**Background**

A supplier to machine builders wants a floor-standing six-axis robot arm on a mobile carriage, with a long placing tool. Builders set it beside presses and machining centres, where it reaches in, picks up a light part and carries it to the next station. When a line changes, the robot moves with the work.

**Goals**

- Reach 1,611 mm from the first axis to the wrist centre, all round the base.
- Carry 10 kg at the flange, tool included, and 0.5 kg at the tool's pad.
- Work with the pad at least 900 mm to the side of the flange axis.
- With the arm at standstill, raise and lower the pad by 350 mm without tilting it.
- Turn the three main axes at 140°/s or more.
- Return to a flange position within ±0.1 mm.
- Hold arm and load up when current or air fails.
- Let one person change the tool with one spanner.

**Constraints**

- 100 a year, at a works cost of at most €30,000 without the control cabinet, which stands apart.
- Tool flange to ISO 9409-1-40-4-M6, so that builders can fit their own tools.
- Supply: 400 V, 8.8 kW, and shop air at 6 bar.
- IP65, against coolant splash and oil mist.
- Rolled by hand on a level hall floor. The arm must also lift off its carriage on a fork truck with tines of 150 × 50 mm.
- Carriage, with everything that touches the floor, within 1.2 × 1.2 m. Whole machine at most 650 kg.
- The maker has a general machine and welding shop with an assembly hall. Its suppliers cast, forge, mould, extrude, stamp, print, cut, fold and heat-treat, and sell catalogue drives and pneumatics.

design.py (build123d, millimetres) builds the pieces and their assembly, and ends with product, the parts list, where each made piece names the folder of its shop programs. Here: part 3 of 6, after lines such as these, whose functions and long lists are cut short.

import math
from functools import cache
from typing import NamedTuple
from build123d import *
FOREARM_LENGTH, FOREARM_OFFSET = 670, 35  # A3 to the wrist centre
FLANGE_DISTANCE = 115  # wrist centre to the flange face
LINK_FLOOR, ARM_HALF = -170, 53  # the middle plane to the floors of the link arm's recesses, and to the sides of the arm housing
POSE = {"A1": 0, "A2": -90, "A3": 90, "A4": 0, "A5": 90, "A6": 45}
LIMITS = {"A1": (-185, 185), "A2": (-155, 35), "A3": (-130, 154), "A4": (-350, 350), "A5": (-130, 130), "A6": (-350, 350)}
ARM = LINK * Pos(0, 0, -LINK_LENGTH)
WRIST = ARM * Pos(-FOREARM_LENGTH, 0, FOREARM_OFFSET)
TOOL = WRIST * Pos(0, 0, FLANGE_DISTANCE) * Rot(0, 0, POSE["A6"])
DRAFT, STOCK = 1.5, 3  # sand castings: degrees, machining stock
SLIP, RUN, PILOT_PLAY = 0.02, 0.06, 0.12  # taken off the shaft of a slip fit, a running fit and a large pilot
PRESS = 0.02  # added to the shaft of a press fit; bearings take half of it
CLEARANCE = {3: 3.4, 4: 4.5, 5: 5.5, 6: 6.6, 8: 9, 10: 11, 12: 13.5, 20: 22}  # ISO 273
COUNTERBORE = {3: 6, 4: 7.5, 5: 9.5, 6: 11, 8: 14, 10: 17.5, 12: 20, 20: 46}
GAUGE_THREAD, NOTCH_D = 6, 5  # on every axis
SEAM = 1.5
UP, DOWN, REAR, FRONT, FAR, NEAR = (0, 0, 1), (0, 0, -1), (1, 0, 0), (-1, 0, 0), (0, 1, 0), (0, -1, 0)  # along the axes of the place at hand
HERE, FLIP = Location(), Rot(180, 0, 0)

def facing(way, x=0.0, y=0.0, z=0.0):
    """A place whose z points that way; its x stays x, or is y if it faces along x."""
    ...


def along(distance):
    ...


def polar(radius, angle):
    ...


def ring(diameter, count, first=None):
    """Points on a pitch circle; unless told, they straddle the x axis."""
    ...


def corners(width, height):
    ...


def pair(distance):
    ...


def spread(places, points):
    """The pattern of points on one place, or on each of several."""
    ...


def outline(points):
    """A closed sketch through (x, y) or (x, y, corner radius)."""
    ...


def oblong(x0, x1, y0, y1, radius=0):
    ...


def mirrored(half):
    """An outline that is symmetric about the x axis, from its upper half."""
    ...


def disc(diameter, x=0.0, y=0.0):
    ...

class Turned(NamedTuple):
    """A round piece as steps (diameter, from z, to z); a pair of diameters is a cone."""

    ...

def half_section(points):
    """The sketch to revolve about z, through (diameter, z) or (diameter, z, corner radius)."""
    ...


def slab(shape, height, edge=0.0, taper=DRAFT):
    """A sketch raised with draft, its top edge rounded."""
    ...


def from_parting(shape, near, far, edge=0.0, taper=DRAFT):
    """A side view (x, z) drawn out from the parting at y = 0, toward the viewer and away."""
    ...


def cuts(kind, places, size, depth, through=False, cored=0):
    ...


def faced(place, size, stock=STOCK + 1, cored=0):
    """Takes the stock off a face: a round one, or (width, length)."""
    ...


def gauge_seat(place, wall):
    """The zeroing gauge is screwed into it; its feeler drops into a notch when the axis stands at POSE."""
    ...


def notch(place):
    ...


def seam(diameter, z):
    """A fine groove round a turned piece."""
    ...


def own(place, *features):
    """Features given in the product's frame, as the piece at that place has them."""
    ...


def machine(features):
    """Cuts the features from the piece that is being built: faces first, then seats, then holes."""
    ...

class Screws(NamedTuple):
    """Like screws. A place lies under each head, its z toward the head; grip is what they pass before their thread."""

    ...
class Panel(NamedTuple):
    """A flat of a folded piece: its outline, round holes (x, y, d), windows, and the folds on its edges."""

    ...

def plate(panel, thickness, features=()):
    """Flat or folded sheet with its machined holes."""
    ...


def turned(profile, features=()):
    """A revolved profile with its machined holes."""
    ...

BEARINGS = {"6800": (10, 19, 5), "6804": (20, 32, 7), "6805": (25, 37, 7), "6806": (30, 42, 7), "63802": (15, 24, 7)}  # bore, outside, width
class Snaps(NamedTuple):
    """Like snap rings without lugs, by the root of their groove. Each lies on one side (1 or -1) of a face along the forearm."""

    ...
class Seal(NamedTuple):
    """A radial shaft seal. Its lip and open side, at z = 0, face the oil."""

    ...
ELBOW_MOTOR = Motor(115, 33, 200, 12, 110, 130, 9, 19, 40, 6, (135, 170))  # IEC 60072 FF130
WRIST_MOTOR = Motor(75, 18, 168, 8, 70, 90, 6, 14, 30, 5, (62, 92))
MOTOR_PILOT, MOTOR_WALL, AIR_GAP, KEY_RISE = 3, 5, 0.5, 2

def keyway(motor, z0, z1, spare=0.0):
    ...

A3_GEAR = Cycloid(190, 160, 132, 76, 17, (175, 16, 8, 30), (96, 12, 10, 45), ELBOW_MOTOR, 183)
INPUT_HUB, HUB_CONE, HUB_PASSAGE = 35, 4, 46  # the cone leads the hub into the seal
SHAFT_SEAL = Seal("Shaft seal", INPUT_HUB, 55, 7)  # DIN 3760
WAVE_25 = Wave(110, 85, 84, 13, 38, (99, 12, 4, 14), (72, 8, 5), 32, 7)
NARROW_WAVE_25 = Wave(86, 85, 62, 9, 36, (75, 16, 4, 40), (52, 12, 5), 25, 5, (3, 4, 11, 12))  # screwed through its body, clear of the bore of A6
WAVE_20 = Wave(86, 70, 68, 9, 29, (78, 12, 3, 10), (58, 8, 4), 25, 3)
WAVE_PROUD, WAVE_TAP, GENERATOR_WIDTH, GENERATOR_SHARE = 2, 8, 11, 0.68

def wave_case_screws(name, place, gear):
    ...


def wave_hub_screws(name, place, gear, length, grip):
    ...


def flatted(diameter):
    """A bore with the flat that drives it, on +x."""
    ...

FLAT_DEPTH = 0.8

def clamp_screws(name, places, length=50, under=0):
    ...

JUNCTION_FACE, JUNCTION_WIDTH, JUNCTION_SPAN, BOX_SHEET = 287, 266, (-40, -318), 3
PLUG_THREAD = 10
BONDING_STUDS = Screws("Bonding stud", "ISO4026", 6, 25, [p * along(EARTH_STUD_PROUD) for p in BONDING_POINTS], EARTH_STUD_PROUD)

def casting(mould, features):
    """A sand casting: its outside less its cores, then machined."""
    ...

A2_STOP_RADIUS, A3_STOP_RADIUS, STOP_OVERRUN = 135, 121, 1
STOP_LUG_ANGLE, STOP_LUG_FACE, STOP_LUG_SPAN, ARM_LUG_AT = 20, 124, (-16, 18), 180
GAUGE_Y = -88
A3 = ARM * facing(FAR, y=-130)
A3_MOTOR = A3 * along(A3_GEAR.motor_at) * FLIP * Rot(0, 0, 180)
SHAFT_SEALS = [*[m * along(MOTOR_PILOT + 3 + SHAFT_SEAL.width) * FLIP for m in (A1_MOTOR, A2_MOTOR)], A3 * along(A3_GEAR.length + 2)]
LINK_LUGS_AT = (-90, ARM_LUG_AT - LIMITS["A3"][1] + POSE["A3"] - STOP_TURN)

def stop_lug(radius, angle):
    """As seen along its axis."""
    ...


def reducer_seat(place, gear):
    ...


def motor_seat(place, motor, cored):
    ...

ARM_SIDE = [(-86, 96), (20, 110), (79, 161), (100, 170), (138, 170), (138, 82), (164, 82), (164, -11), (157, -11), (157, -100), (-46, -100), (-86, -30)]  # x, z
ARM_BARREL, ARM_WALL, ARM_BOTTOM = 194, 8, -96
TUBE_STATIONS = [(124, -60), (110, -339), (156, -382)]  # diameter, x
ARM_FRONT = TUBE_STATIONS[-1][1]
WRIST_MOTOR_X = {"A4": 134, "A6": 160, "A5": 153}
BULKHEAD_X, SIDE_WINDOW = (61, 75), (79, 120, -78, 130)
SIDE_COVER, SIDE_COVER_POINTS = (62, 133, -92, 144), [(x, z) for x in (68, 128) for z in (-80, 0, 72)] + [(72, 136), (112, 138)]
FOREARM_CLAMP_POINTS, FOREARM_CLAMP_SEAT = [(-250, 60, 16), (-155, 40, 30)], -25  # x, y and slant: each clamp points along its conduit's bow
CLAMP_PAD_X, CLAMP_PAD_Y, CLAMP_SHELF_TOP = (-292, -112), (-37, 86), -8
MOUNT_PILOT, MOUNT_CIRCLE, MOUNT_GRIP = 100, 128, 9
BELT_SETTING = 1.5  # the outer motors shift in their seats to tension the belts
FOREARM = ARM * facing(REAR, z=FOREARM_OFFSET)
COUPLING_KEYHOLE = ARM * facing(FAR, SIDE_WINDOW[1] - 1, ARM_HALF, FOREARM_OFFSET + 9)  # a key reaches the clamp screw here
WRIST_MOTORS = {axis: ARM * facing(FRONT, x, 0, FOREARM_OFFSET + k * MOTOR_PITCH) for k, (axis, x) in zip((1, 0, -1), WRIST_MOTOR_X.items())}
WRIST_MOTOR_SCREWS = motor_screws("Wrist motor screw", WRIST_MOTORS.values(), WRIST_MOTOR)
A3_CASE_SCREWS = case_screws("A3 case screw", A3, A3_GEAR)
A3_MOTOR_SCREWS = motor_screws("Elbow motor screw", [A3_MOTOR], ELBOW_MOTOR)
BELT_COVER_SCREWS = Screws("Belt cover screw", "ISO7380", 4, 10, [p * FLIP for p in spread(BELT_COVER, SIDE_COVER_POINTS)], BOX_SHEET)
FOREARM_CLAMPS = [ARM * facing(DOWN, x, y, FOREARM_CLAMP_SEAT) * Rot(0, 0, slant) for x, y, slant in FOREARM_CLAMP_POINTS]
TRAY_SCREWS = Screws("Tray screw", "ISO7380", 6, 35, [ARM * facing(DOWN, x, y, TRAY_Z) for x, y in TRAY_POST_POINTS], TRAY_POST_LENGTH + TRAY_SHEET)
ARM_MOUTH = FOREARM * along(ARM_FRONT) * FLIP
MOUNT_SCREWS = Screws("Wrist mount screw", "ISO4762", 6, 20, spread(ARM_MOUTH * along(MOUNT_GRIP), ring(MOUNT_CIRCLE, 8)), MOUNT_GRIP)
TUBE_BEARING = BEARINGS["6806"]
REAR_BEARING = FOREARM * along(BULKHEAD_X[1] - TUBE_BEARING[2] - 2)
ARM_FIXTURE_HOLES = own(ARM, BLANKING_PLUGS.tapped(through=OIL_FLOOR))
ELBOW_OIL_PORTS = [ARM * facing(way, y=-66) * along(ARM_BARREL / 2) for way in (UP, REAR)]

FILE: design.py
ELBOW_OIL_HOLES = own(ARM, cuts("tap", ELBOW_OIL_PORTS, PLUG_THREAD, (ARM_BARREL - A3_GEAR.body) / 2, True))
A3_NOTCH = cuts("recess", Rot(0, -LINK_LUGS_AT[1], 0) * facing(NEAR, ARM_BARREL / 2 + 2, GAUGE_Y - 13), 10, 18)  # the feeler of the gauge drops into it
ARM_FEET, ARM_FOOT_D, ARM_FOOT_HEIGHT = [(118, 152), (140, -84), (-38, -82)], 18, CLAMP_PAD_Y[1] - ARM_HALF  # it lies on them and on its shelf for its first cuts
ARM_PROPS, ARM_PROP_D, ARM_PROP_HEIGHT = [(132, -74), (110, 85)], 36, STOP_LUG_FACE - ARM_HALF  # then on these and on its lug
ARM_FOOT_CUTS = cuts("face", [facing(FAR, x, ARM_HALF + ARM_FOOT_HEIGHT, z) for x, z in ARM_FEET], (ARM_FOOT_D + 2, ARM_FOOT_D + 2), ARM_FOOT_HEIGHT - STOCK - 0.5)
ARM_PROP_CUTS = cuts("face", [Location(Plane((x, -ARM_HALF - 37.3, z), FAR, way)) * along(20) for (x, z), way in zip(ARM_PROPS, (DOWN, REAR))], (74, ARM_PROP_D + 2), ARM_PROP_D + 3)
ARM_HOUSING_CUTS = [
    *faced(facing(FAR, 40, ARM_HALF, 35), (290, 290)), *faced(facing(DOWN, 55, 0, ARM_BOTTOM), (230, 2 * ARM_HALF), 5),
    *own(ARM, reducer_seat(A3, A3_GEAR), A3_CASE_SCREWS.tapped(), motor_seat(A3_MOTOR, ELBOW_MOTOR, 70), A3_MOTOR_SCREWS.tapped(through=14),
         cuts("seat", SHAFT_SEALS[2] * FLIP, SHAFT_SEAL.outside, SHAFT_SEAL.width, cored=HUB_PASSAGE - 2 * STOCK),
         *[faced(m * FLIP, (2 * ARM_HALF + 30, 86 + 14 * (axis == "A6")), 5) + cuts("seat", m * FLIP, WRIST_MOTOR.pilot + BELT_SETTING * (axis != "A6"), 20)
           for axis, m in WRIST_MOTORS.items()], cuts("recess", COUPLING_KEYHOLE, 14, 14),
         WRIST_MOTOR_SCREWS._replace(length=20).tapped(), BELT_COVER_SCREWS.tapped(), BONDING_STUDS.first(1, 3).tapped(), TRAY_SCREWS.tapped(),
         faced(ARM * facing(DOWN, sum(CLAMP_PAD_X) / 2, sum(CLAMP_PAD_Y) / 2, FOREARM_CLAMP_SEAT), (184, 130), 5), clamp_screws("", FOREARM_CLAMPS).tapped(),
         faced(ARM_MOUTH, TUBE_STATIONS[-1][0] + 10, 6, cored=MOUNT_PILOT - 10), cuts("seat", ARM_MOUTH, MOUNT_PILOT, 6, cored=MOUNT_PILOT - 10), MOUNT_SCREWS.tapped(),
         cuts("counterbore", FOREARM * along(BULKHEAD_X[1] + 1), TUBE_BEARING[1] - 6, BULKHEAD_X[1] - BULKHEAD_X[0] + 2, True),
         cuts("bore", FOREARM * along(BULKHEAD_X[1] + 1), TUBE_BEARING[1], TUBE_BEARING[2] + 4)),  # this bearing floats
]


@cache
def arm_housing_casting():
    """It parts at y = 0."""
    forearm, a3 = ARM.inverse() * FOREARM, ARM.inverse() * A3
    (root, root_x), (waist, waist_x), (mouth, _) = TUBE_STATIONS
    with BuildPart() as tube:
        revolve(forearm * half_section([(0, root_x), (root, root_x), (waist, waist_x), (0, waist_x)]), Axis(forearm))
        extrude(outline(mirrored([(waist_x, ARM_HALF + 1), (root_x, ARM_HALF)])), 200, both=True, mode=Mode.INTERSECT)
    with BuildPart() as outside:
        add(from_parting(outline(ARM_SIDE), ARM_HALF, ARM_HALF + STOCK, 3))
        add([tube.part, *[facing(FAR, x, ARM_HALF, z) * slab(disc(ARM_FOOT_D), ARM_FOOT_HEIGHT) for x, z in ARM_FEET]])
        add([facing(NEAR, x, -ARM_HALF, z) * slab(disc(ARM_PROP_D), ARM_PROP_HEIGHT) for x, z in ARM_PROPS])
        revolve(forearm * half_section([(0, waist_x + 2), (waist, waist_x), (mouth, ARM_FRONT), (mouth, ARM_FRONT - STOCK), (0, ARM_FRONT - 2 * STOCK)]), Axis(forearm))
        add(from_parting(disc(ARM_BARREL + 2), -a3.position.Y - A3_GEAR.seat + STOCK, ARM_HALF - 6, 2))
        add(from_parting(stop_lug(A3_STOP_RADIUS, ARM_LUG_AT), STOP_LUG_FACE, 6, 2))
        add(from_parting(outline(oblong(-A3_STOP_RADIUS, 8 - ARM_BARREL / 2, -16, 16)), -GAUGE_Y, 6, 2))
        add(facing(NEAR) * slab(outline(oblong(*CLAMP_PAD_X, FOREARM_CLAMP_SEAT - 4, 10)), -CLAMP_PAD_Y[0], 3))
        add((facing(NEAR) * slab(outline(oblong(*CLAMP_PAD_X, FOREARM_CLAMP_SEAT - 4, CLAMP_SHELF_TOP)), CLAMP_PAD_Y[1], 3)).mirror(Plane.XZ))
    with BuildPart() as shaft_core:
        bore = MOUNT_PILOT - 2 * STOCK
        revolve(forearm * half_section([(0, BULKHEAD_X[0]), (78, BULKHEAD_X[0], 5), (78, -125), (bore - 4, -140), (bore - 4, waist_x), (bore, waist_x - 20),
                                        (bore, ARM_FRONT - 60), (0, ARM_FRONT - 62)]), Axis(forearm))
        add(from_parting(disc(ARM_BARREL - 24) & outline(oblong(-100, BULKHEAD_X[0] - 2, -78, 100)), 40, 41, 4))
        room, floor = A3_GEAR.pilot - 2 * STOCK, A3_GEAR.length + 2
        revolve(a3 * half_section([(0, -10), (room - 4, -10), (room, A3_GEAR.seat - STOCK), (room, floor, 2), (HUB_PASSAGE, floor), (HUB_PASSAGE, 150),
                                   (80, 150), (80, A3_GEAR.motor_at + STOCK), (77, A3_GEAR.motor_at + 40), (0, A3_GEAR.motor_at + 40)]), Axis(a3))
    with BuildPart() as belt_core:
        top_wall, low_wall = WRIST_MOTOR_X["A4"] - 11, WRIST_MOTOR_X["A5"] - 11
        room = [(BULKHEAD_X[1], -86), (low_wall, -86), (low_wall, 72), (top_wall, 72), (top_wall, 160), (95, 160), (80, 154.5), (BULKHEAD_X[1], 148)]
        add(from_parting(outline(room), ARM_HALF - ARM_WALL, ARM_HALF - 12, 4))
        add((facing(NEAR, y=-30) * slab(outline(oblong(*SIDE_WINDOW, 10)), 65)).mirror(Plane.XZ))
    return outside.part, [shaft_core.part, belt_core.part]


def make_arm_housing():
    return casting(arm_housing_casting(), ARM_FIXTURE_HOLES + ELBOW_OIL_HOLES + ARM_FOOT_CUTS + ARM_PROP_CUTS + ARM_HOUSING_CUTS + A3_NOTCH)


def make_belt_cover():
    return plate(Panel(oblong(*SIDE_COVER, 8), [(x, y, CLEARANCE[4]) for x, y in SIDE_COVER_POINTS]), BOX_SHEET)


# ================================================================ Wrist (origin at its centre, x toward the elbow)
FORK_GAP, FORK_SIDE, FORK_TIP, FORK_ROOT_X, FORK_END = 44, 58, 44, 121, 180
FORK_WAIST, FORK_HIP = 33, 47.5  # half heights
A5_SEAT, A5_SEAT_END = 51, 42  # the near cheek is relieved inside for the gear of A5: from the middle plane, and along x
FORK_WAIST_X, FORK_HIP_X, FORK_BLENDS = 68, 122, (90, 60)
FORK_CONE = [(98, FORK_ROOT_X - 2 * STOCK), (123, 155), (115, 158), (115, FORK_END + STOCK)]  # diameter, x
PILOT_ARCS, PILOT_CUTTER = ((54, 126), (234, 306)), 10  # the pilot bears only on the two lips of the neck
FORK_PILOT, FORK_PILOT_LENGTH, GEAR_ROOM, GEAR_ROOM_END, FORK_CIRCLE, FORK_GRIP = 110, 5, 68, 129, 84, 50
NECK_START, NECK_END, MOUNT_START = 160, 260, 261
MOUNT_END = FOREARM_LENGTH + ARM_FRONT
COVER_HEIGHT, COVER_WALL, COVER_END, COVER_CORNER, COVER_GRIP = 23, 3.5, FORK_END - 0.5, 7, 17
# The cover's crown: at each height, how far its head, waist, hip and rear end stand in from the fork's outline
COVER_CROWN = [(-STOCK, 0, 0, 0, 0), (10, 3, 2, 0.8, 0.8), (19, 10, 6, 2.5, 2), (COVER_HEIGHT, 20, 12, 6, 5)]
COVER_POINTS, COVER_BOSS = [(52, 0), (102, 0)], 13
COVER_RIBS, COVER_RIB_SPAN, COVER_RIB_HEIGHT = [(-16, 6), (0, 14), (16, 6)], (20, 140), 1.5  # place and width
SWING_R, SWING_FACE, SWING_BACK, SWING_NEAR, SWING_TOP, SWING_CIRCLE = 43, 47, 46, 35, 79, 56
SWING_SCREW_ANGLES = (45, 110, 250, 315)  # from the far side; the near pair stays behind the seat of the A5 gear
NOSE_D, NOSE_END, NOSE_CAP, NOSE_CAP_D, NOSE_CIRCLE, CUP_FLOOR = 84, 104, 6, 94, 72, 5
CROSS_AXIS = 155  # the apex of the two nested mitre pairs
CARTRIDGE_D, CARTRIDGE_START, CARTRIDGE_END, CARTRIDGE_FLANGE, CARTRIDGE_CIRCLE = 25, 31, 62, 42, 33
JOURNAL, STUB, SHAFT_COLLAR = 10, 8, 12.5
SMALL_MITRE, LARGE_MITRE = (1, 22, 5), (1.5, 30, 7)  # module, teeth, face
SMALL_MITRE_BACK, LARGE_MITRE_BACK, DRIVER_BACK, DRIVER_BEARING, DRIVER_SEAT = 16, 30, 42, 18.6, 29  # from the apex
HUB_SEAT, HUB_COLLAR, HUB_NOSE = 24, (32, 8), 23.5  # of the driving mitre gear; the nose meets only the inner ring of the neck bearing
BELT_PITCH, BELT_WIDTH, BELT_BACK, BELT_LINE, BELT_GROOVE, BELT_DEPTH = 5, 9, 1.7, 0.57, 3.2, 2.2  # HTD 5M
WRIST_TEETH, ARM_TEETH, PULLEY_FACE, PULLEY_FLANGE = 20, 30, 11, 2
A5_STOP_RADIUS, A5_STOP_PIN, A5_STOP_DEPTH, A5_GROOVE = 32, 12, 10, 13
FLANGE_COLLAR, FLANGE_COLLAR_TOP = 68, 101
FLANGE_PILOT, FLANGE_CIRCLE, FLANGE_BORE, FLANGE_PIN = 50, 40, 25, 6  # ISO 9409-1-40-4-M6
OUTER_TUBE, MIDDLE_TUBE = (30, 24), (20, 12)  # outside and bore
OUTER_CUP, INNER_CUP = (20, 26, 16), (10, 14, 14)  # HK 2016 2RS and HK 1014 2RS: bore, outside, width
INNER_CUP_DEPTH, CUP_RELIEF = 100, 0.5
IDLER_X, IDLER_OFFSET = 130, 3.5  # half a turn of its eccentric presses an idler 7 into its belt
BELT_AHEAD, COUPLING_D, COUPLING_LENGTH = 46, 28, 36  # the belts run so far ahead of their motors
END_WASHER, END_GAP = (12, 4.3, 1), 0.3  # ISO 7093 for M4; it clamps a wave generator, whose shaft ends so much short
GAUGE_BLOCK, GAUGE_BLOCK_FOOT, GAUGE_BLOCK_SEAT = (14, 8, 14), (28, 3), 8.5  # width, depth, height; the foot's width and height
# The mitre gears of fork and swing head and the gears of A5 and A6 run in oil, the gear of A4 in grease for life
CARTRIDGE_SEAL, INNER_SEAL = Seal("Cartridge seal", JOURNAL, 16, 4), Seal("Inner shaft seal", JOURNAL, 17, 3)
MIDDLE_SEAL, LARGE_SEAL = Seal("Middle shaft seal", *BEARINGS["6804"][:2], 5), Seal("Large shaft seal", *BEARINGS["6805"][:2], 5)
MOUNT_SEAL = Seal("Mount seal", *TUBE_BEARING[:2], 7)


def pulley_outside(teeth):
    return round(teeth * BELT_PITCH / math.pi - 2 * BELT_LINE, 2)


WRIST_AXIS = WRIST * facing(REAR)
A4 = WRIST_AXIS * along(MOUNT_START - WAVE_25.seat)
A5 = WRIST * facing(FAR, y=-A5_SEAT)
A6 = WRIST * facing(DOWN, z=SWING_TOP + WAVE_20.seat)
APEX = WRIST_AXIS * along(CROSS_AXIS)
NOSE = WRIST * facing(FRONT)
A5_CROSS, A5_INPUT = (WRIST * facing(NEAR, x) * Rot(0, 0, 90) for x in (CROSS_AXIS, 0))
A6_CROSS, A6_PINION = (WRIST * facing(FAR, x) * Rot(0, 0, -90) for x in (CROSS_AXIS, 0))
CARTRIDGES = [A5_CROSS, A5_INPUT, A6_CROSS, A6_PINION]
SMALL_BEARING = BEARINGS["6800"]
SMALL_BEARINGS = [*[c * along(z) for c in CARTRIDGES for z in (CARTRIDGE_START, CARTRIDGE_END - SMALL_BEARING[2])],
                  WRIST * along(CARTRIDGE_START), WRIST * along(SWING_FACE), APEX * along(DRIVER_BEARING)]
MOUNT_FLOOR = MOUNT_END - 1
MOUNT_SEAT, NECK_SEAT = MOUNT_FLOOR + 3, CROSS_AXIS + DRIVER_BACK
MOUNT_SHOULDER, NECK_SHOULDER, BEARING_SHOULDER = MOUNT_SEAT + TUBE_BEARING[2], NECK_SEAT + BEARINGS["6804"][2], 3
TUBE_BEARINGS, SWING_BEARING = [REAR_BEARING, WRIST_AXIS * along(MOUNT_SEAT)], A6_PINION * along(CARTRIDGE_START)
NECK_BEARING = WRIST_AXIS * along(NECK_SEAT)
FLANGE_START, CUP_TOP = SWING_TOP + WAVE_20.seat, SWING_FACE + CUP_FLOOR
A4_GENERATOR_FACE = MOUNT_START - WAVE_25.seat + WAVE_25.length - GENERATOR_WIDTH
A5_GENERATOR_FACE, A6_GENERATOR_FACE = A5_SEAT - NARROW_WAVE_25.length, FLANGE_START - WAVE_20.length + GENERATOR_WIDTH
END_WASHERS = [A5_INPUT * along(A5_GENERATOR_FACE) * FLIP, WRIST * along(A6_GENERATOR_FACE)]
CARTRIDGE_SEAL_AT = CARTRIDGE_START + SMALL_BEARING[2] + 2
CARTRIDGE_SEALS = [c * along(CARTRIDGE_SEAL_AT) for c in CARTRIDGES]
WRIST_PULLEY_LENGTH = PULLEY_FACE + PULLEY_FLANGE + 1
WRIST_PULLEYS = [c * along(CARTRIDGE_END) * (along(WRIST_PULLEY_LENGTH) * FLIP if k % 2 else HERE) for k, c in enumerate(CARTRIDGES)]
WRIST_BELTS = [WRIST * facing(way) * along(CARTRIDGE_END + WRIST_PULLEY_LENGTH / 2) for way in (NEAR, FAR)]
WRIST_COVERS = [WRIST * facing(way) * along(FORK_SIDE) for way in (NEAR, FAR)]
IDLER_BORE, IDLER_D, IDLER_WIDTH = BEARINGS["63802"]
IDLER_SEAT = CARTRIDGE_END - FORK_SIDE + (WRIST_PULLEY_LENGTH - IDLER_WIDTH) / 2
ECCENTRICS = spread(WRIST_COVERS, [(IDLER_X, (pulley_outside(WRIST_TEETH) + IDLER_D) / 2 + BELT_BACK)])
IDLERS = [p * along(IDLER_SEAT) for p in ECCENTRICS]
SHAFT_PULLEYS = [FOREARM * along(WRIST_MOTOR_X[axis] - BELT_AHEAD - PULLEY_FACE / 2 - PULLEY_FLANGE) for axis in ("A4", "A5")]
MOTOR_PULLEYS = [WRIST_MOTORS["A4"], WRIST_MOTORS["A5"]]
ARM_BELTS = [FOREARM * along(WRIST_MOTOR_X[axis] - BELT_AHEAD) * Rot(0, 0, turn) for axis, turn in (("A4", 90), ("A5", -90))]
PULLEY_BACKS = [FOREARM_LENGTH + WRIST_MOTOR_X[axis] - BELT_AHEAD + PULLEY_FACE / 2 for axis in ("A4", "A5")]
REAR_SEAT = (WRIST_AXIS.inverse() * REAR_BEARING).position.Z
A4_SHAFT_SPAN = (MOUNT_START + 10, PULLEY_BACKS[0] + 3)
A5_SHAFT_SPAN = (CROSS_AXIS + DRIVER_SEAT, PULLEY_BACKS[1] + 3)
A6_SHAFT_SPAN = (CROSS_AXIS + 8, FOREARM_LENGTH + WRIST_MOTOR_X["A6"] - WRIST_MOTOR.shaft_length - 1)
OUTER_CUPS_AT = (A4_SHAFT_SPAN[0], A4_SHAFT_SPAN[1] - OUTER_CUP[2])
INNER_CUPS_AT = (A5_SHAFT_SPAN[0] + INNER_CUP_DEPTH - INNER_CUP[2], A5_SHAFT_SPAN[1] - INNER_CUP_DEPTH)
COUPLING = WRIST_AXIS * along(A6_SHAFT_SPAN[1] + 0.5)
# Each long shaft is located both ways at its front bearing
A4_SNAPS = Snaps("A4 tube snap ring", "SW 30", 29.2, 33.8, 1.5, [(A4_GENERATOR_FACE, -1), (MOUNT_SHOULDER, 1), (REAR_SEAT, -1), (PULLEY_BACKS[0], 1)])
A5_SNAPS = Snaps("A5 tube snap ring", "SW 20", 19.2, 22.7, 1.2, [(NECK_SHOULDER, 1), (PULLEY_BACKS[1], 1)])
A6_SNAP = Snaps("A6 shaft snap ring", "SW 10", 9.6, 12, 0.8, [(CROSS_AXIS + DRIVER_BEARING + SMALL_BEARING[2], 1)])
MOUNT_SNAP = Snaps("Mount snap ring", "SB 42", 43.2, 38.6, 1.5, [(MOUNT_SEAT, -1)])
NECK_SNAP = Snaps("Neck snap ring", "SB 32", 32.8, 29.3, 1.2, [(NECK_SEAT, -1)])
GAUGE_FINGER = WRIST * facing(NEAR, (MOUNT_START + MOUNT_END) / 2, -77.5)
GAUGE_OUTLINE, GAUGE_THICKNESS = mirrored([(13, 14, 2), (-28, 14, 6), (-46, 5, 3)]), 4
A5_STOP = WRIST * facing(FAR, A5_STOP_RADIUS, FORK_SIDE)
A4_GAUGE, A5_GAUGE = GAUGE_FINGER * Pos(-20, 0), WRIST * facing(FAR, 0, FORK_SIDE, A5_STOP_RADIUS)
A6_GAUGE_BLOCK = WRIST * Pos(0, 0.5 + GAUGE_BLOCK[1] / 2 - SWING_R, FLANGE_START - WAVE_PROUD)
A6_GAUGE = WRIST * facing(NEAR, z=FLANGE_START - WAVE_PROUD + GAUGE_BLOCK_SEAT)
FORK_PORT_X, FORK_PORT_FACE, SWING_ROOM = 143, 54, 32
A5_CUP_ROOM = (64, 0.5)  # the case bears on the floor of its seat, cup and generator run free of it
WRIST_OIL_PORTS = [*[WRIST * facing(way, FORK_PORT_X) * along(FORK_PORT_FACE) for way in (UP, DOWN)], WRIST * facing(REAR, SWING_BACK)]
WRIST_BRACKET, BRACKET_SHEET = WRIST_COVERS[1] * along(COVER_HEIGHT + COVER_RIB_HEIGHT), 5
FLANGE_BRACKET = WRIST * along(FLANGE_COLLAR_TOP)

A4_CASE_SCREWS = wave_case_screws("A4 case screw", A4, WAVE_25)
A5_CASE_SCREWS = wave_case_screws("A5 case screw", A5, NARROW_WAVE_25)
A6_CASE_HOLES = wave_case_screws("A6 case screw", A6, WAVE_20)
A6_CASE_SCREWS = A6_CASE_HOLES._replace(places=A6_CASE_HOLES.places[:8] + A6_CASE_HOLES.places[10:])
GAUGE_BLOCK_GRIP = WAVE_20.seat - WAVE_PROUD + GAUGE_BLOCK_FOOT[1]
GAUGE_BLOCK_SCREWS = Screws("Gauge block screw", "ISO4762", 3, 16, [p * along(GAUGE_BLOCK_GRIP - A6_CASE_HOLES.grip) for p in A6_CASE_HOLES.places[8:10]], GAUGE_BLOCK_GRIP)
GENERATOR_SCREWS = Screws("Generator screw", "ISO7380", 4, 10, [p * along(END_WASHER[2]) for p in END_WASHERS], END_WASHER[2] + END_GAP)
WRIST_OIL_PLUGS = Screws("Wrist oil plug", "ISO4026", 8, 8, WRIST_OIL_PORTS, 0)
GAUGE_PLUG = Screws("Gauge plug", "ISO4026", GAUGE_THREAD, 8, [A5_GAUGE], 0)  # it keeps the belt room shut
NECK_SCREWS = wave_hub_screws("Neck screw", A4, WAVE_25, 40, 33)
A5_HUB_SCREWS = wave_hub_screws("A5 hub screw", A5, NARROW_WAVE_25, 12, FORK_SIDE - A5_SEAT)
FLANGE_SCREWS = wave_hub_screws("Flange screw", A6, WAVE_20, 14, 7.5)
WRIST_FORK_SCREWS = Screws("Wrist fork screw", "ISO4762", 8, 65, spread(WRIST_AXIS * along(FORK_END - FORK_GRIP) * FLIP, ring(FORK_CIRCLE, 4)), FORK_GRIP)
CARTRIDGE_SCREWS = Screws("Cartridge screw", "ISO10642", 3, 10, spread([c * along(CARTRIDGE_END) for c in CARTRIDGES], ring(CARTRIDGE_CIRCLE, 4)), CARTRIDGE_END - FORK_SIDE)
COVER_SCREWS = Screws("Wrist cover screw", "ISO4762", 5, 25, spread(WRIST_COVERS[0] * along(COVER_GRIP), COVER_POINTS), COVER_GRIP)
IDLER_SCREWS = Screws("Idler screw", "ISO7380", 4, 20, [p * Pos(0, -IDLER_OFFSET, IDLER_WIDTH) for p in IDLERS], IDLER_SEAT + IDLER_WIDTH)
SWING_SCREWS = Screws("Swing head screw", "ISO4762", 6, 14, spread([p * along(CUP_TOP) for p in (WRIST * Rot(0, 0, 90), NOSE)],
                                                                   [polar(SWING_CIRCLE / 2, a) for a in SWING_SCREW_ANGLES]), CUP_FLOOR)
NOSE_SCREWS = Screws("Nose cap screw", "ISO10642", 3, 12, spread(NOSE * along(NOSE_END + NOSE_CAP), ring(NOSE_CIRCLE, 4)), NOSE_CAP)
GAUGE_SCREWS = Screws("Gauge screw", "ISO10642", 4, 10, spread(GAUGE_FINGER * along(GAUGE_THICKNESS), pair(12)), GAUGE_THICKNESS)
WRIST_BRACKET_SCREWS = Screws("Wrist bracket screw with thread lock", "ISO4762", 5, 40, spread(WRIST_BRACKET * along(BRACKET_SHEET), COVER_POINTS),
                              BRACKET_SHEET + COVER_HEIGHT + COVER_RIB_HEIGHT)  # they also hold the far cover
FLANGE_BRACKET_SCREWS = Screws("Flange bracket screw", "ISO10642", 3, 10, spread(FLANGE_BRACKET * along(BRACKET_SHEET), ring(60, 4)), BRACKET_SHEET)
TOOL_GRIP = 10
TOOL_SCREWS = Screws("Tool screw", "ISO4762", 6, 20, spread(TOOL * along(TOOL_GRIP), ring(FLANGE_CIRCLE, 4)), TOOL_GRIP)
TOOL_PIN = TOOL * Pos(FLANGE_CIRCLE / 2, 0)

NECK_FLOOR = MOUNT_START - WAVE_25.seat
MOUNT_BOSS_END, NECK_WEB = MOUNT_SHOULDER + BEARING_SHOULDER + MOUNT_SEAL.width, (NECK_SEAT - 3, NECK_SHOULDER + BEARING_SHOULDER + MIDDLE_SEAL.width)


def sealed_seat(number, start, shoulder, end):
    """The bores for a bearing, its shoulder."""
    outside = BEARINGS[number][1]
    return [(outside - PRESS / 2, start, shoulder), (outside - 4, shoulder, shoulder + BEARING_SHOULDER), (outside, shoulder + BEARING_SHOULDER, end)]


WRIST_MOUNT = Turned([(TUBE_STATIONS[-1][0], MOUNT_START, MOUNT_END), (MOUNT_PILOT - SLIP, MOUNT_END, MOUNT_END + 5), (56, MOUNT_END + 5, MOUNT_BOSS_END)],
                     [(WAVE_25.body, MOUNT_START, MOUNT_FLOOR), *sealed_seat("6806", MOUNT_FLOOR, MOUNT_SHOULDER, MOUNT_BOSS_END)],
                     [seam(TUBE_STATIONS[-1][0], MOUNT_START + 10)], MOUNT_SNAP.grooves())
WRIST_MOUNT_CUTS = own(WRIST_AXIS, MOUNT_SCREWS.clear(sunk=MOUNT_END - MOUNT_START - MOUNT_GRIP), A4_CASE_SCREWS.tapped(), faced(GAUGE_FINGER, (40, 24), 1), GAUGE_SCREWS.tapped())
NECK_D = 154
WRIST_NECK = Turned([((123, 128), NECK_START, 170), (128, 170, 210), ((128, 136), 210, 224), ((136, 150), 224, 240), ((150, NECK_D), 240, 250), (NECK_D, 250, NECK_END)],
                    [(118, NECK_START, FORK_END - FORK_PILOT_LENGTH + 1), (FORK_PILOT, FORK_END - FORK_PILOT_LENGTH + 1, FORK_END), (52, FORK_END, NECK_WEB[0]),
                     *sealed_seat("6804", NECK_WEB[0], NECK_SHOULDER, NECK_WEB[1]), (52, NECK_WEB[1], NECK_FLOOR),
                     (WAVE_25.hub, NECK_FLOOR, NECK_FLOOR + 1.5), (WAVE_25.outside + 2, NECK_FLOOR + 1.5, NECK_END)], [seam(128, 190)], NECK_SNAP.grooves())
WRIST_NECK_CUTS = own(WRIST_AXIS, cuts("face", WRIST_AXIS * along(NECK_START) * FLIP, (160, 96), FORK_END - NECK_START),
                      NECK_SCREWS.clear(sunk=NECK_FLOOR - FORK_END - NECK_SCREWS.grip), WRIST_FORK_SCREWS.tapped())
A4_NOTCH = own(WRIST_AXIS, notch(A4_GAUGE * along(-0.5)))


def make_wrist_mount():
    return turned(WRIST_MOUNT, WRIST_MOUNT_CUTS)


def make_wrist_neck():
    return turned(WRIST_NECK, WRIST_NECK_CUTS + A4_NOTCH)


GAUGE_FINGER_CUTS = own(GAUGE_FINGER, GAUGE_SCREWS.clear(), gauge_seat(A4_GAUGE * along(GAUGE_THICKNESS), GAUGE_THICKNESS))
GAUGE_BLOCK_CUTS = [*cuts("face", spread(along(GAUGE_BLOCK[2]), pair(GAUGE_BLOCK[0] + 10)), (10, 12), GAUGE_BLOCK[2] - GAUGE_BLOCK_FOOT[1]),
                    *own(A6_GAUGE_BLOCK, GAUGE_BLOCK_SCREWS.clear(end=GAUGE_BLOCK_FOOT[1]), gauge_seat(A6_GAUGE * along(SWING_R - 0.5), GAUGE_BLOCK[1]))]


def make_gauge_finger():
    return plate(Panel(GAUGE_OUTLINE), GAUGE_THICKNESS, GAUGE_FINGER_CUTS)


def make_gauge_block():
    return plate(Panel(corners(GAUGE_BLOCK_FOOT[0], GAUGE_BLOCK[1])), GAUGE_BLOCK[2], GAUGE_BLOCK_CUTS)


FORK_ARM = FORK_SIDE - FORK_GAP
FORK_SLOT = [(-2 * FORK_TIP, -A5_SEAT), (A5_SEAT_END, -A5_SEAT, 10.5), (A5_SEAT_END + A5_SEAT - FORK_GAP, -FORK_GAP),
             (FORK_ROOT_X, -FORK_GAP, 10.5), (FORK_ROOT_X, FORK_GAP, 10.5), (-2 * FORK_TIP, FORK_GAP)]
WRIST_FORK_CUTS = own(
    WRIST, *[faced(c * Pos(70, 0), (260, 120), 6) for c in WRIST_COVERS], faced(WRIST_AXIS * along(FORK_END), (140, 130), 6),
    cuts("recess", WRIST_AXIS * along(FORK_END), GEAR_ROOM, FORK_END - GEAR_ROOM_END),
    *[cuts("bore", c * along(FORK_SIDE), CARTRIDGE_D, FORK_ARM if k % 2 else FORK_SIDE - 30, True) for k, c in enumerate(CARTRIDGES)],
    cuts("counterbore", [p * along(FORK_END - FORK_GRIP - FORK_ROOT_X + 1) for p in WRIST_FORK_SCREWS.places], COUNTERBORE[8], FORK_END - FORK_GRIP - FORK_ROOT_X + 1),
    WRIST_FORK_SCREWS.clear_from_behind(), CARTRIDGE_SCREWS.tapped(), COVER_SCREWS.tapped(), A5_HUB_SCREWS.clear(), WRIST_BRACKET_SCREWS.tapped(through=FORK_ARM + 2 * STOCK),
    IDLER_SCREWS.tapped(), cuts("ream", A5_STOP, A5_STOP_PIN, FORK_ARM, True), gauge_seat(A5_GAUGE, FORK_ARM + 2 * STOCK),
    cuts("counterbore", [p * along(8) for p in WRIST_OIL_PORTS[:2]], COUNTERBORE[8], 8), WRIST_OIL_PLUGS.first(2).tapped(through=FORK_PORT_FACE - GEAR_ROOM / 2 + STOCK + 1))


def fork_side(head, waist, hip, end, corner):
    """A round head, a waist, and a square rear end."""
    tangent = polar(head, math.degrees(math.atan2(waist, FORK_WAIST_X) + math.acos(head / math.hypot(waist, FORK_WAIST_X))))
    turns = mirrored([(FORK_WAIST_X, waist, FORK_BLENDS[0]), (FORK_HIP_X, hip, FORK_BLENDS[1]), (end, hip, corner)])
    top, bottom = mirrored([tangent])
    with BuildSketch() as side:
        with BuildLine():
            Polyline(bottom, *[turn[:2] for turn in reversed(turns)], top)
            ThreePointArc(top, (-head, 0), bottom)
        make_face()
        for x, y, radius in turns:
            fillet(side.vertices().sort_by_distance((x, y, 0))[0], radius)
    return side.sketch

@cache
def wrist_fork_casting():
    """It parts at z = 0; one core leaves the room of the mitre gears."""
    outer, inner = FORK_SIDE + STOCK + 1.5, FORK_GAP - STOCK - 1.5
    plan = outline(mirrored([(FORK_ROOT_X - STOCK - 1.5, inner, 8), (-2 * FORK_TIP, inner), (-2 * FORK_TIP, outer), (FORK_END + STOCK + 1.5, outer)]))
    with BuildPart() as outside:
        extrude(facing(NEAR) * fork_side(FORK_TIP, FORK_WAIST, FORK_HIP, FORK_END + 3 * STOCK, STOCK), outer + 1, both=True)
        revolve(facing(REAR) * half_section([(0, FORK_CONE[0][1]), *FORK_CONE, (0, FORK_END + 3 * STOCK)]), Axis.X)
        half = slab(plan, 70)
        add(half.fuse(half.mirror(Plane.XY)), mode=Mode.INTERSECT)
    with BuildPart() as core:
        room, floor = GEAR_ROOM - 2 * STOCK, GEAR_ROOM_END + STOCK
        revolve(facing(REAR) * half_section([(0, floor), (room, floor, 5), (room, FORK_END + 70), (0, FORK_END + 72)]), Axis.X)
    return outside.part, [core.part]


def make_wrist_fork():
    with BuildPart() as fork:
        add(wrist_fork_casting()[0])
        extrude(outline(FORK_SLOT), 80, both=True, mode=Mode.SUBTRACT)
        with BuildSketch(Plane(facing(REAR, FORK_END - FORK_PILOT_LENGTH))):
            for first, last in PILOT_ARCS:
                SlotArc(Edge.make_circle((FORK_PILOT - SLIP + PILOT_CUTTER) / 2, start_angle=first, end_angle=last), PILOT_CUTTER)
        extrude(amount=FORK_PILOT_LENGTH + 3 * STOCK, mode=Mode.SUBTRACT)
        machine(WRIST_FORK_CUTS)
    return fork.part


COVER_PLAN = (COVER_END + FORK_TIP + 6, 2 * FORK_HIP + 6)
WRIST_COVER_CUTS = [*faced(facing(DOWN, (COVER_END - FORK_TIP) / 2), COVER_PLAN),
                    *cuts("recess", facing(DOWN, CROSS_AXIS), CARTRIDGE_FLANGE + 1, CARTRIDGE_END - FORK_SIDE + 1, cored=CARTRIDGE_FLANGE - 2),
                    *faced(Pos(sum(COVER_RIB_SPAN) / 2, 0, COVER_HEIGHT + COVER_RIB_HEIGHT), (COVER_RIB_SPAN[1], 48), 2),
                    *own(WRIST_COVERS[0], COVER_SCREWS.clear(sunk=COVER_HEIGHT + COVER_RIB_HEIGHT - COVER_GRIP))]


def cover_layers(wall):
    """Sections of the cover's skin, or of its hollow behind a wall so thick, from the stock on its rim up."""
    return [along(height - wall * (height + STOCK) / (COVER_HEIGHT + STOCK))
            * fork_side(FORK_TIP - head - wall, FORK_WAIST - waist - wall, FORK_HIP - hip - wall, COVER_END - end - wall, COVER_CORNER - wall)
            for height, head, waist, hip, end in COVER_CROWN]


@cache
def wrist_cover_casting():
    """It parts at its rim; one core leaves the belt room."""
    with BuildSketch() as ribs:
        for y, width in COVER_RIBS:
            with Locations((sum(COVER_RIB_SPAN) / 2, y)):
                SlotOverall(COVER_RIB_SPAN[1] - COVER_RIB_SPAN[0], width)
    skin, room = cover_layers(0), cover_layers(COVER_WALL)
    with BuildPart() as outside:
        loft(skin)
        add([along(COVER_HEIGHT) * slab(rib, COVER_RIB_HEIGHT + 1.5, taper=10) for rib in ribs.faces()])
    with BuildPart() as core:
        loft(room)
        add((along(-STOCK) * slab(along(STOCK) * room[0], 15)).mirror(Plane(along(-STOCK))))
        add([facing(DOWN, x, y, COVER_HEIGHT) * slab(disc(COVER_BOSS + 1.5), COVER_HEIGHT + STOCK) for x, y in COVER_POINTS], mode=Mode.SUBTRACT)
    return outside.part, [core.part]


def make_wrist_cover():
    return casting(wrist_cover_casting(), WRIST_COVER_CUTS)


SWING_OUTLINE = [(-SWING_FACE, SWING_FACE, 4), (-SWING_FACE, -SWING_BACK), (SWING_BACK, -SWING_BACK, 26), (SWING_BACK, SWING_FACE)]
A5_BUFFER_TURN = 2 * math.degrees(math.asin((A5_STOP_PIN + A5_GROOVE) / 4 / A5_STOP_RADIUS)) + STOP_OVERRUN
A5_GROOVE_ANGLES = (POSE["A5"] - LIMITS["A5"][1] - A5_BUFFER_TURN, POSE["A5"] - LIMITS["A5"][0] + A5_BUFFER_TURN)
A5_BUFFERS = spread(WRIST * facing(FAR, y=SWING_R - A5_STOP_DEPTH), [polar(A5_STOP_RADIUS, a) for a in A5_GROOVE_ANGLES])
STOP_PIN = Turned([(A5_STOP_PIN + 2 * PRESS, SWING_R - A5_STOP_DEPTH + 1 - FORK_SIDE, 0), (A5_STOP_PIN + 3, 0, 2)])
SWING_CAP = WRIST * facing(DOWN, z=-SWING_BACK)
SWING_HEAD_CUTS = own(
    WRIST, cuts("seat", A5_INPUT * along(SWING_NEAR), NARROW_WAVE_25.body, SWING_NEAR - A5_GENERATOR_FACE), A5_CASE_SCREWS.tapped(), SWING_SCREWS.tapped(),
    cuts("recess", A5_INPUT * along(A5_GENERATOR_FACE), *A5_CUP_ROOM),
    cuts("counterbore", A6_PINION * along(SWING_R), SWING_ROOM, SWING_R + SWING_NEAR - 20, True),
    cuts("bore", A6_PINION * along(SWING_R), BEARINGS["6805"][1] - PRESS / 2, SWING_R - CARTRIDGE_START),
    cuts("bore", WRIST * along(SWING_FACE), CARTRIDGE_D, SWING_FACE + SWING_BACK, True), notch(A5_GAUGE * along(SWING_R - FORK_SIDE)))
SWING_OIL_HOLE = own(WRIST, WRIST_OIL_PLUGS.first(1, 2).tapped(through=SWING_BACK - SWING_ROOM / 2 + 1))


def a5_groove():
    """The stop pin of A5 runs in it, on the far face; a buffer sits in each end."""
    with BuildSketch() as groove:
        SlotArc(Edge.make_circle(A5_STOP_RADIUS, start_angle=A5_GROOVE_ANGLES[0], end_angle=A5_GROOVE_ANGLES[1]), A5_GROOVE)
    return facing(FAR, y=SWING_R) * groove.sketch


@cache
def swing_head_casting():
    """It parts at y = 0, with stock all round; one core leaves the seat of the A5 gear and the room of the mitre gears."""
    with BuildSketch() as side:
        add(outline(SWING_OUTLINE))
        offset(amount=STOCK)
    seat, floor, room = NARROW_WAVE_25.body - 2 * STOCK, A5_GENERATOR_FACE + STOCK, SWING_ROOM - 2 * STOCK
    with BuildPart() as core:
        revolve(facing(NEAR) * half_section([(0, SWING_NEAR + 25), (seat - 2, SWING_NEAR + 25), (seat, SWING_NEAR), (seat, floor, 3), (room, floor, 3),
                                             (room, -SWING_R), (room - 2, -SWING_R - 25), (0, -SWING_R - 25)]), Axis.Y)
    return from_parting(side.sketch, SWING_NEAR + STOCK, SWING_R + STOCK), [core.part]


def make_swing_head():
    with BuildPart() as head:
        extrude(facing(NEAR, y=SWING_R) * outline(SWING_OUTLINE), SWING_R + SWING_NEAR)
        extrude(a5_groove(), A5_STOP_DEPTH, dir=NEAR, mode=Mode.SUBTRACT)
        machine(SWING_HEAD_CUTS + SWING_OIL_HOLE)
    return head.part


def make_a5_stop_pin():
    return turned(STOP_PIN)


def bearing_bores(start, end, seal_back=None):
    """Two bearing seats; between them, if need be, a shoulder behind a seal."""
    _, outside, width = SMALL_BEARING
    room, front, back = CARTRIDGE_SEAL.outside, start + width, end - width
    between = [(room, front, seal_back), (room - 2, seal_back, back - 2), (room, back - 2, back)] if seal_back else [(room, front, back)]
    return [(outside - PRESS / 2, start, front), *between, (outside - PRESS / 2, back, end)]


A6_HOUSING = Turned([(CARTRIDGE_D - SLIP, CARTRIDGE_START, SWING_FACE), (2 * SWING_R, SWING_FACE, SWING_TOP)],
                    [*bearing_bores(CARTRIDGE_START, CUP_TOP), (WAVE_20.body, CUP_TOP, SWING_TOP)], [seam(2 * SWING_R, z) for z in (54, 72)])
A6_HOUSING_CUTS = own(WRIST, SWING_SCREWS.first(4).clear(), A6_CASE_HOLES.tapped())
SWING_NOSE = Turned([(NOSE_D, SWING_FACE, 76), (NOSE_D - 2, 76, 88), (NOSE_D - 4, 88, NOSE_END)], [(30, SWING_FACE, CUP_TOP), (66.5, CUP_TOP, NOSE_END)],
                    [seam(NOSE_D, 60), seam(NOSE_D - 2, 76 + SEAM / 2), seam(NOSE_D - 4, 88 + SEAM / 2)])
SWING_NOSE_CUTS = own(NOSE, SWING_SCREWS.first(4, 4).clear(), NOSE_SCREWS.tapped(), faced(WRIST * facing(NEAR, 5 - NOSE_END, 3 - NOSE_D / 2), (16, 30), 1.5))
NOSE_CAP_CUTS = own(NOSE * along(NOSE_END), NOSE_SCREWS.clear())
GEAR_CAP = Turned([(CARTRIDGE_D + 2 * PRESS, -8, 0), (62, 0, 1.5), ((62, 56), 1.5, 4), ((56, 44), 4, 7.5), ((44, 30), 7.5, 9)])
CARTRIDGE = Turned([(CARTRIDGE_D - SLIP / 2, CARTRIDGE_START, FORK_SIDE), (CARTRIDGE_FLANGE, FORK_SIDE, CARTRIDGE_END)],
                   bearing_bores(CARTRIDGE_START, CARTRIDGE_END, CARTRIDGE_SEAL_AT + CARTRIDGE_SEAL.width))
CARTRIDGE_CUTS = own(CARTRIDGES[0], CARTRIDGE_SCREWS.first(4).clear())
FLANGE = Turned([(WAVE_20.bore - SLIP, FLANGE_START - WAVE_20.floor, FLANGE_START), (FLANGE_COLLAR, FLANGE_START, FLANGE_COLLAR_TOP), (FLANGE_PILOT - SLIP, FLANGE_COLLAR_TOP, FLANGE_DISTANCE)])
FLANGE_CUTS = own(WRIST, FLANGE_SCREWS.clear(sunk=FLANGE_COLLAR_TOP - FLANGE_START - FLANGE_SCREWS.grip), FLANGE_BRACKET_SCREWS.tapped(),
                  TOOL_SCREWS.tapped(), cuts("bore", TOOL, FLANGE_BORE, 6), cuts("ream", TOOL_PIN, FLANGE_PIN, 7))
A6_NOTCH = own(WRIST, notch(A6_GAUGE * along(FLANGE_COLLAR / 2)))


def make_a6_housing():
    return turned(A6_HOUSING, A6_HOUSING_CUTS)


def make_swing_nose():
    """The second, forward end of the wrist is a closed nose without a drive."""
    return turned(SWING_NOSE, SWING_NOSE_CUTS)


def nose_cap_outline():
    """Its rim stands round the nose as a ring; two flats let it pass through the fork."""
    return disc(NOSE_CAP_D) & outline(corners(2 * SWING_R, 2 * NOSE_CAP_D))


def make_nose_cap():
    with BuildPart() as cap:
        extrude(nose_cap_outline(), NOSE_CAP)
        machine(NOSE_CAP_CUTS)
    return cap.part


def make_gear_cap():
    return turned(GEAR_CAP)


def make_bearing_cartridge():
    return turned(CARTRIDGE, CARTRIDGE_CUTS)


def make_flange():
    return turned(FLANGE, FLANGE_CUTS + A6_NOTCH)


# ---------------------------------------------------------------- Shafts, gears and belts of the wrist
def flat(diameter, z0, z1):
    """The driving flat on a shaft's +x side."""
    return cuts("face", facing(REAR, diameter / 2 + 0.2, 0, (z0 + z1) / 2), (diameter, z1 - z0), FLAT_DEPTH + 0.2)


def stub_shaft(start, collar, journal_end, end, fit=PRESS, sealed=True):
    """A gear seat, a collar, the journal for two bearings, and a pulley seat. A journal that a seal runs on is hardened and ground, with a relief at the collar."""
    steps = [(STUB + fit, start, collar), (SHAFT_COLLAR, collar, CARTRIDGE_START), (JOURNAL + PRESS / 2, CARTRIDGE_START, journal_end), (STUB - SLIP, journal_end, end)]
    relief = (JOURNAL - 2 * GRIND_RELIEF[0], CARTRIDGE_START, CARTRIDGE_START + GRIND_RELIEF[1])
    return Turned(steps, grooves=[relief] * sealed), flat(STUB, start - 1, collar) + flat(STUB, journal_end, end + 1)


GRIND_RELIEF = (0.2, 1)  # depth and width
PULLEY_END = CARTRIDGE_END + WRIST_PULLEY_LENGTH
SHORT_CROSS_SHAFT = stub_shaft(18, LARGE_MITRE_BACK, CARTRIDGE_END - 0.2, PULLEY_END)
LONG_CROSS_SHAFT = stub_shaft(8, SMALL_MITRE_BACK, CARTRIDGE_END - 0.2, PULLEY_END)
A5_INPUT_SHAFT = stub_shaft(A5_GENERATOR_FACE + END_GAP, A5_GENERATOR_FACE + GENERATOR_WIDTH, CARTRIDGE_END - 0.2, PULLEY_END, -SLIP)
A6_INPUT_SHAFT = stub_shaft(8, SMALL_MITRE_BACK, CUP_TOP, A6_GENERATOR_FACE - END_GAP, sealed=False)
A5_END_THREAD, A6_END_THREAD = (own(place, GENERATOR_SCREWS.first(1, k).tapped()) for k, place in enumerate((A5_INPUT, WRIST)))


def drive_tube(tube, span, cup, cups_at, snaps, front_flat, rear_flat):
    """Two cup seats, each relieved up to the tube's mouth. The front flat lies between two places; the rear one runs out at the end."""
    (outside, bore), (start, end), (_, shell, width), (front, rear) = tube, span, cup, cups_at
    seat = shell - PRESS
    bores = [(shell + CUP_RELIEF, start, front), (seat, front, front + width), (bore, front + width, rear), (seat, rear, rear + width), (shell + CUP_RELIEF, rear + width, end)]
    profile = Turned([(outside, start, end)], [step for step in bores if step[2] > step[1]], snaps.grooves())
    return profile, flat(outside, *front_flat) + flat(outside, rear_flat, end + 1)


A4_PULLEY_HUB = PULLEY_BACKS[0] - PULLEY_FACE - PULLEY_FLANGE - REAR_SEAT - TUBE_BEARING[2]
A4_SHAFT = drive_tube(OUTER_TUBE, A4_SHAFT_SPAN, OUTER_CUP, OUTER_CUPS_AT, A4_SNAPS, (A4_SHAFT_SPAN[0] - 1, MOUNT_SEAT + END_GAP), REAR_SEAT + TUBE_BEARING[2] - END_GAP)
HUB_SCREW_AT = LARGE_MITRE_BACK + HUB_COLLAR[1] / 2
HUB_FLAT = 5
HUB_FLAT_SPAN = [CROSS_AXIS + HUB_SCREW_AT + side * HUB_FLAT / 2 for side in (-1, 1)]
A5_SHAFT = drive_tube(MIDDLE_TUBE, A5_SHAFT_SPAN, INNER_CUP, INNER_CUPS_AT, A5_SNAPS, HUB_FLAT_SPAN, PULLEY_BACKS[1] - PULLEY_FACE - PULLEY_FLANGE)
# The hub is pressed on the A5 tube, with a set screw on its flat. It carries the mitre gear outside, and the front bearing and the seal of the A6 shaft inside.
HUB_PRESS = 0.03  # n6 under the gear; more would close the bearing's seat too far
HUB_COLLAR_END, HUB_SHOULDER = LARGE_MITRE_BACK + HUB_COLLAR[1], DRIVER_BEARING + SMALL_BEARING[2]
GEAR_HUB = Turned([(HUB_SEAT + HUB_PRESS, DRIVER_BEARING, LARGE_MITRE_BACK), (HUB_COLLAR[0], LARGE_MITRE_BACK, HUB_COLLAR_END), (HUB_NOSE, HUB_COLLAR_END, DRIVER_BACK)],
                  [(SMALL_BEARING[1] - PRESS / 2, DRIVER_BEARING, HUB_SHOULDER), (INNER_SEAL.outside, HUB_SHOULDER, DRIVER_SEAT), (MIDDLE_TUBE[0] - 2 * PRESS, DRIVER_SEAT, DRIVER_BACK)])
HUB_SCREW_AXIS = facing(REAR, z=HUB_SCREW_AT)
HUB_SCREW = Screws("Hub set screw", "ISO4026", 4, 6, [APEX * HUB_SCREW_AXIS * along(MIDDLE_TUBE[0] / 2 - FLAT_DEPTH + 6)], 0)
GEAR_HUB_CUTS = [*flat(HUB_SEAT, DRIVER_BEARING - 1, LARGE_MITRE_BACK),
                 *cuts("tap", HUB_SCREW_AXIS * along(HUB_COLLAR[0] / 2), HUB_SCREW.d, (HUB_COLLAR[0] - MIDDLE_TUBE[0]) / 2 + 1, True)]
A6_GEAR_SEAT = CROSS_AXIS + SMALL_MITRE_BACK
A6_SHAFT = (Turned([(STUB + PRESS, A6_SHAFT_SPAN[0], A6_GEAR_SEAT), (JOURNAL, A6_GEAR_SEAT, A6_SHAFT_SPAN[1])], grooves=A6_SNAP.grooves()),
            flat(STUB, A6_SHAFT_SPAN[0] - 1, A6_GEAR_SEAT))
GEAR_SPACER = Turned([(SHAFT_COLLAR, SMALL_MITRE_BACK, DRIVER_BEARING)], [(JOURNAL, SMALL_MITRE_BACK, DRIVER_BEARING)])  # it sets the mitre gear's depth of mesh


def make_short_cross_shaft():
    return turned(*SHORT_CROSS_SHAFT)


def make_long_cross_shaft():
    return turned(*LONG_CROSS_SHAFT)


def make_a5_input_shaft():
    return turned(A5_INPUT_SHAFT[0], A5_INPUT_SHAFT[1] + A5_END_THREAD)


def make_a6_input_shaft():
    return turned(A6_INPUT_SHAFT[0], A6_INPUT_SHAFT[1] + A6_END_THREAD)


def make_gear_hub():
    return turned(GEAR_HUB, GEAR_HUB_CUTS)


def make_needle_cup(bore, outside, width):
    return turned(Turned([(outside + 2 * PRESS, 0, width)], [(bore + RUN, 0, width)]))


def make_gear_spacer():
    return turned(GEAR_SPACER)


def make_a4_drive_tube():
    return turned(*A4_SHAFT)


def make_a5_drive_tube():
    return turned(*A5_SHAFT)


def make_a6_drive_shaft():
    return turned(*A6_SHAFT)


class Pulley(NamedTuple):
    """A flange and a toothed face from face_at on. A keyway or the flat of its bore drives it; a set screw on +x only keeps it in place."""

    teeth: int
    bore: float
    face_at: float
    before: list = ()
    after: list = ()
    screw_z: float = 0
    keyed: bool = False

    def profile(self):
        """As turned; a bore with a flat is broached from a smaller one."""
        outside = pulley_outside(self.teeth)
        steps = [*self.before, (round(outside + 4), self.face_at - PULLEY_FLANGE, self.face_at), (outside, self.face_at, self.face_at + PULLEY_FACE), *self.after]
        return Turned(steps, [(self.bore - (0 if self.keyed else 2), steps[0][1], steps[-1][2])])

    def screw(self):
        return facing(REAR, self.bore / 2 + (KEY_RISE if self.keyed else -FLAT_DEPTH) + SET_SCREW[1], 0, self.screw_z)

    def features(self):
        rim = next(d for d, z0, z1 in self.profile().outside if z0 <= self.screw_z < z1) / 2
        return cuts("tap", facing(REAR, rim, 0, self.screw_z), SET_SCREW[0], rim - self.bore / 2 + 1, True) if self.screw_z else []


SET_SCREW = (4, 6)
WRIST_PULLEY = Pulley(WRIST_TEETH, STUB, 0.5 + PULLEY_FLANGE, [((SHAFT_COLLAR, SHAFT_COLLAR + 1), 0, 0.5)], [((SHAFT_COLLAR + 1, SHAFT_COLLAR), WRIST_PULLEY_LENGTH - 0.5, WRIST_PULLEY_LENGTH)], 8)
A4_PULLEY = Pulley(ARM_TEETH, OUTER_TUBE[0], PULLEY_FLANGE, [((33.5, 39), -A4_PULLEY_HUB, 0)])
A5_PULLEY = Pulley(ARM_TEETH, MIDDLE_TUBE[0], PULLEY_FLANGE)
MOTOR_PULLEY = Pulley(ARM_TEETH, WRIST_MOTOR.shaft, BELT_AHEAD - PULLEY_FACE / 2, [(32, 6, BELT_AHEAD - PULLEY_FACE / 2 - PULLEY_FLANGE)], screw_z=18, keyed=True)
SET_SCREWS = [place * MOTOR_PULLEY.screw() for place in MOTOR_PULLEYS] + [place * WRIST_PULLEY.screw() for place in WRIST_PULLEYS]


def belt_groove(teeth):
    with BuildSketch() as groove, Locations((pulley_outside(teeth) / 2 - BELT_DEPTH + 5, 0)):
        SlotOverall(10, BELT_GROOVE)
    return groove.sketch


def toothed(pulley):
    with BuildPart() as wheel:
        revolve(pulley.profile().section(), Axis.Z)
        with BuildSketch(Plane.XY.offset(pulley.face_at)):
            add([Rot(0, 0, 360 * k / pulley.teeth) * belt_groove(pulley.teeth) for k in range(pulley.teeth)])
        extrude(amount=PULLEY_FACE, mode=Mode.SUBTRACT)
        if pulley.keyed:
            add(keyway(WRIST_MOTOR, 0, 2 * BELT_AHEAD, 0.3), mode=Mode.SUBTRACT)
        else:
            extrude(flatted(pulley.bore), BELT_AHEAD, both=True, mode=Mode.SUBTRACT)
        machine(pulley.features())
    return wheel.part


def make_wrist_pulley():
    return toothed(WRIST_PULLEY)


def make_a4_pulley():
    return toothed(A4_PULLEY)


def make_a5_pulley():
    return toothed(A5_PULLEY)


def make_motor_pulley():
    return toothed(MOTOR_PULLEY)


IDLER_ECCENTRIC = Turned([(IDLER_BORE + 2.5, 0, IDLER_SEAT), (IDLER_BORE + PRESS / 2, IDLER_SEAT, IDLER_SCREWS.grip)])
IDLER_ECCENTRIC_CUTS = own(ECCENTRICS[0], IDLER_SCREWS.first(1).clear()) + cuts("drill", Pos(0, 4, IDLER_SCREWS.grip), 3, 5)  # the second hole takes a pin spanner


def make_idler_eccentric():
    return turned(IDLER_ECCENTRIC, IDLER_ECCENTRIC_CUTS)


def make_belt(teeth, centres):
    """Without its teeth."""
    with BuildPart() as belt:
        with BuildSketch(), Locations((centres / 2, 0)):
            SlotCenterToCenter(centres, pulley_outside(teeth) + 2 * BELT_BACK)
            SlotCenterToCenter(centres, pulley_outside(teeth), mode=Mode.SUBTRACT)
        extrude(amount=BELT_WIDTH / 2, both=True)
    return belt.part


def make_mitre_gear(gear, back, hub, bore):
    """Its cone's apex is the origin, and a tooth stands on +x."""
    module, teeth, face = gear
    cone = module * teeth / math.sqrt(2)
    toe = 1 - face / cone
    flank = [(-1.6, 0.92), (-1.25, 0.92), (-0.6, 0.88), (0, 0.73), (0.5, 0.55), (1, 0.31)]  # height and half width, in modules

    def tooth_section(share):
        return Rot(0, 45, 0) * along(share * cone) * outline(mirrored([(share * module * h, share * module * w) for h, w in flank]))

    def root(share):
        return share * (cone - 1.25 * module) * math.sqrt(2), share * (cone + 1.25 * module) / math.sqrt(2)

    with BuildPart() as tooth:
        loft([tooth_section(toe + 0.02), tooth_section(0.98)], ruled=True)
    with BuildPart() as wheel:
        heel_d, heel_z = root(1)
        revolve(half_section([(0, root(toe)[1]), root(toe), root(1), (heel_d - 3, heel_z + 1.5), (hub, heel_z + 1.5), (hub, back), (0, back)]), Axis.Z)
        add([Rot(0, 0, 360 * k / teeth) * tooth.part for k in range(teeth)])
        extrude(flatted(bore), back, mode=Mode.SUBTRACT)
    return wheel.part
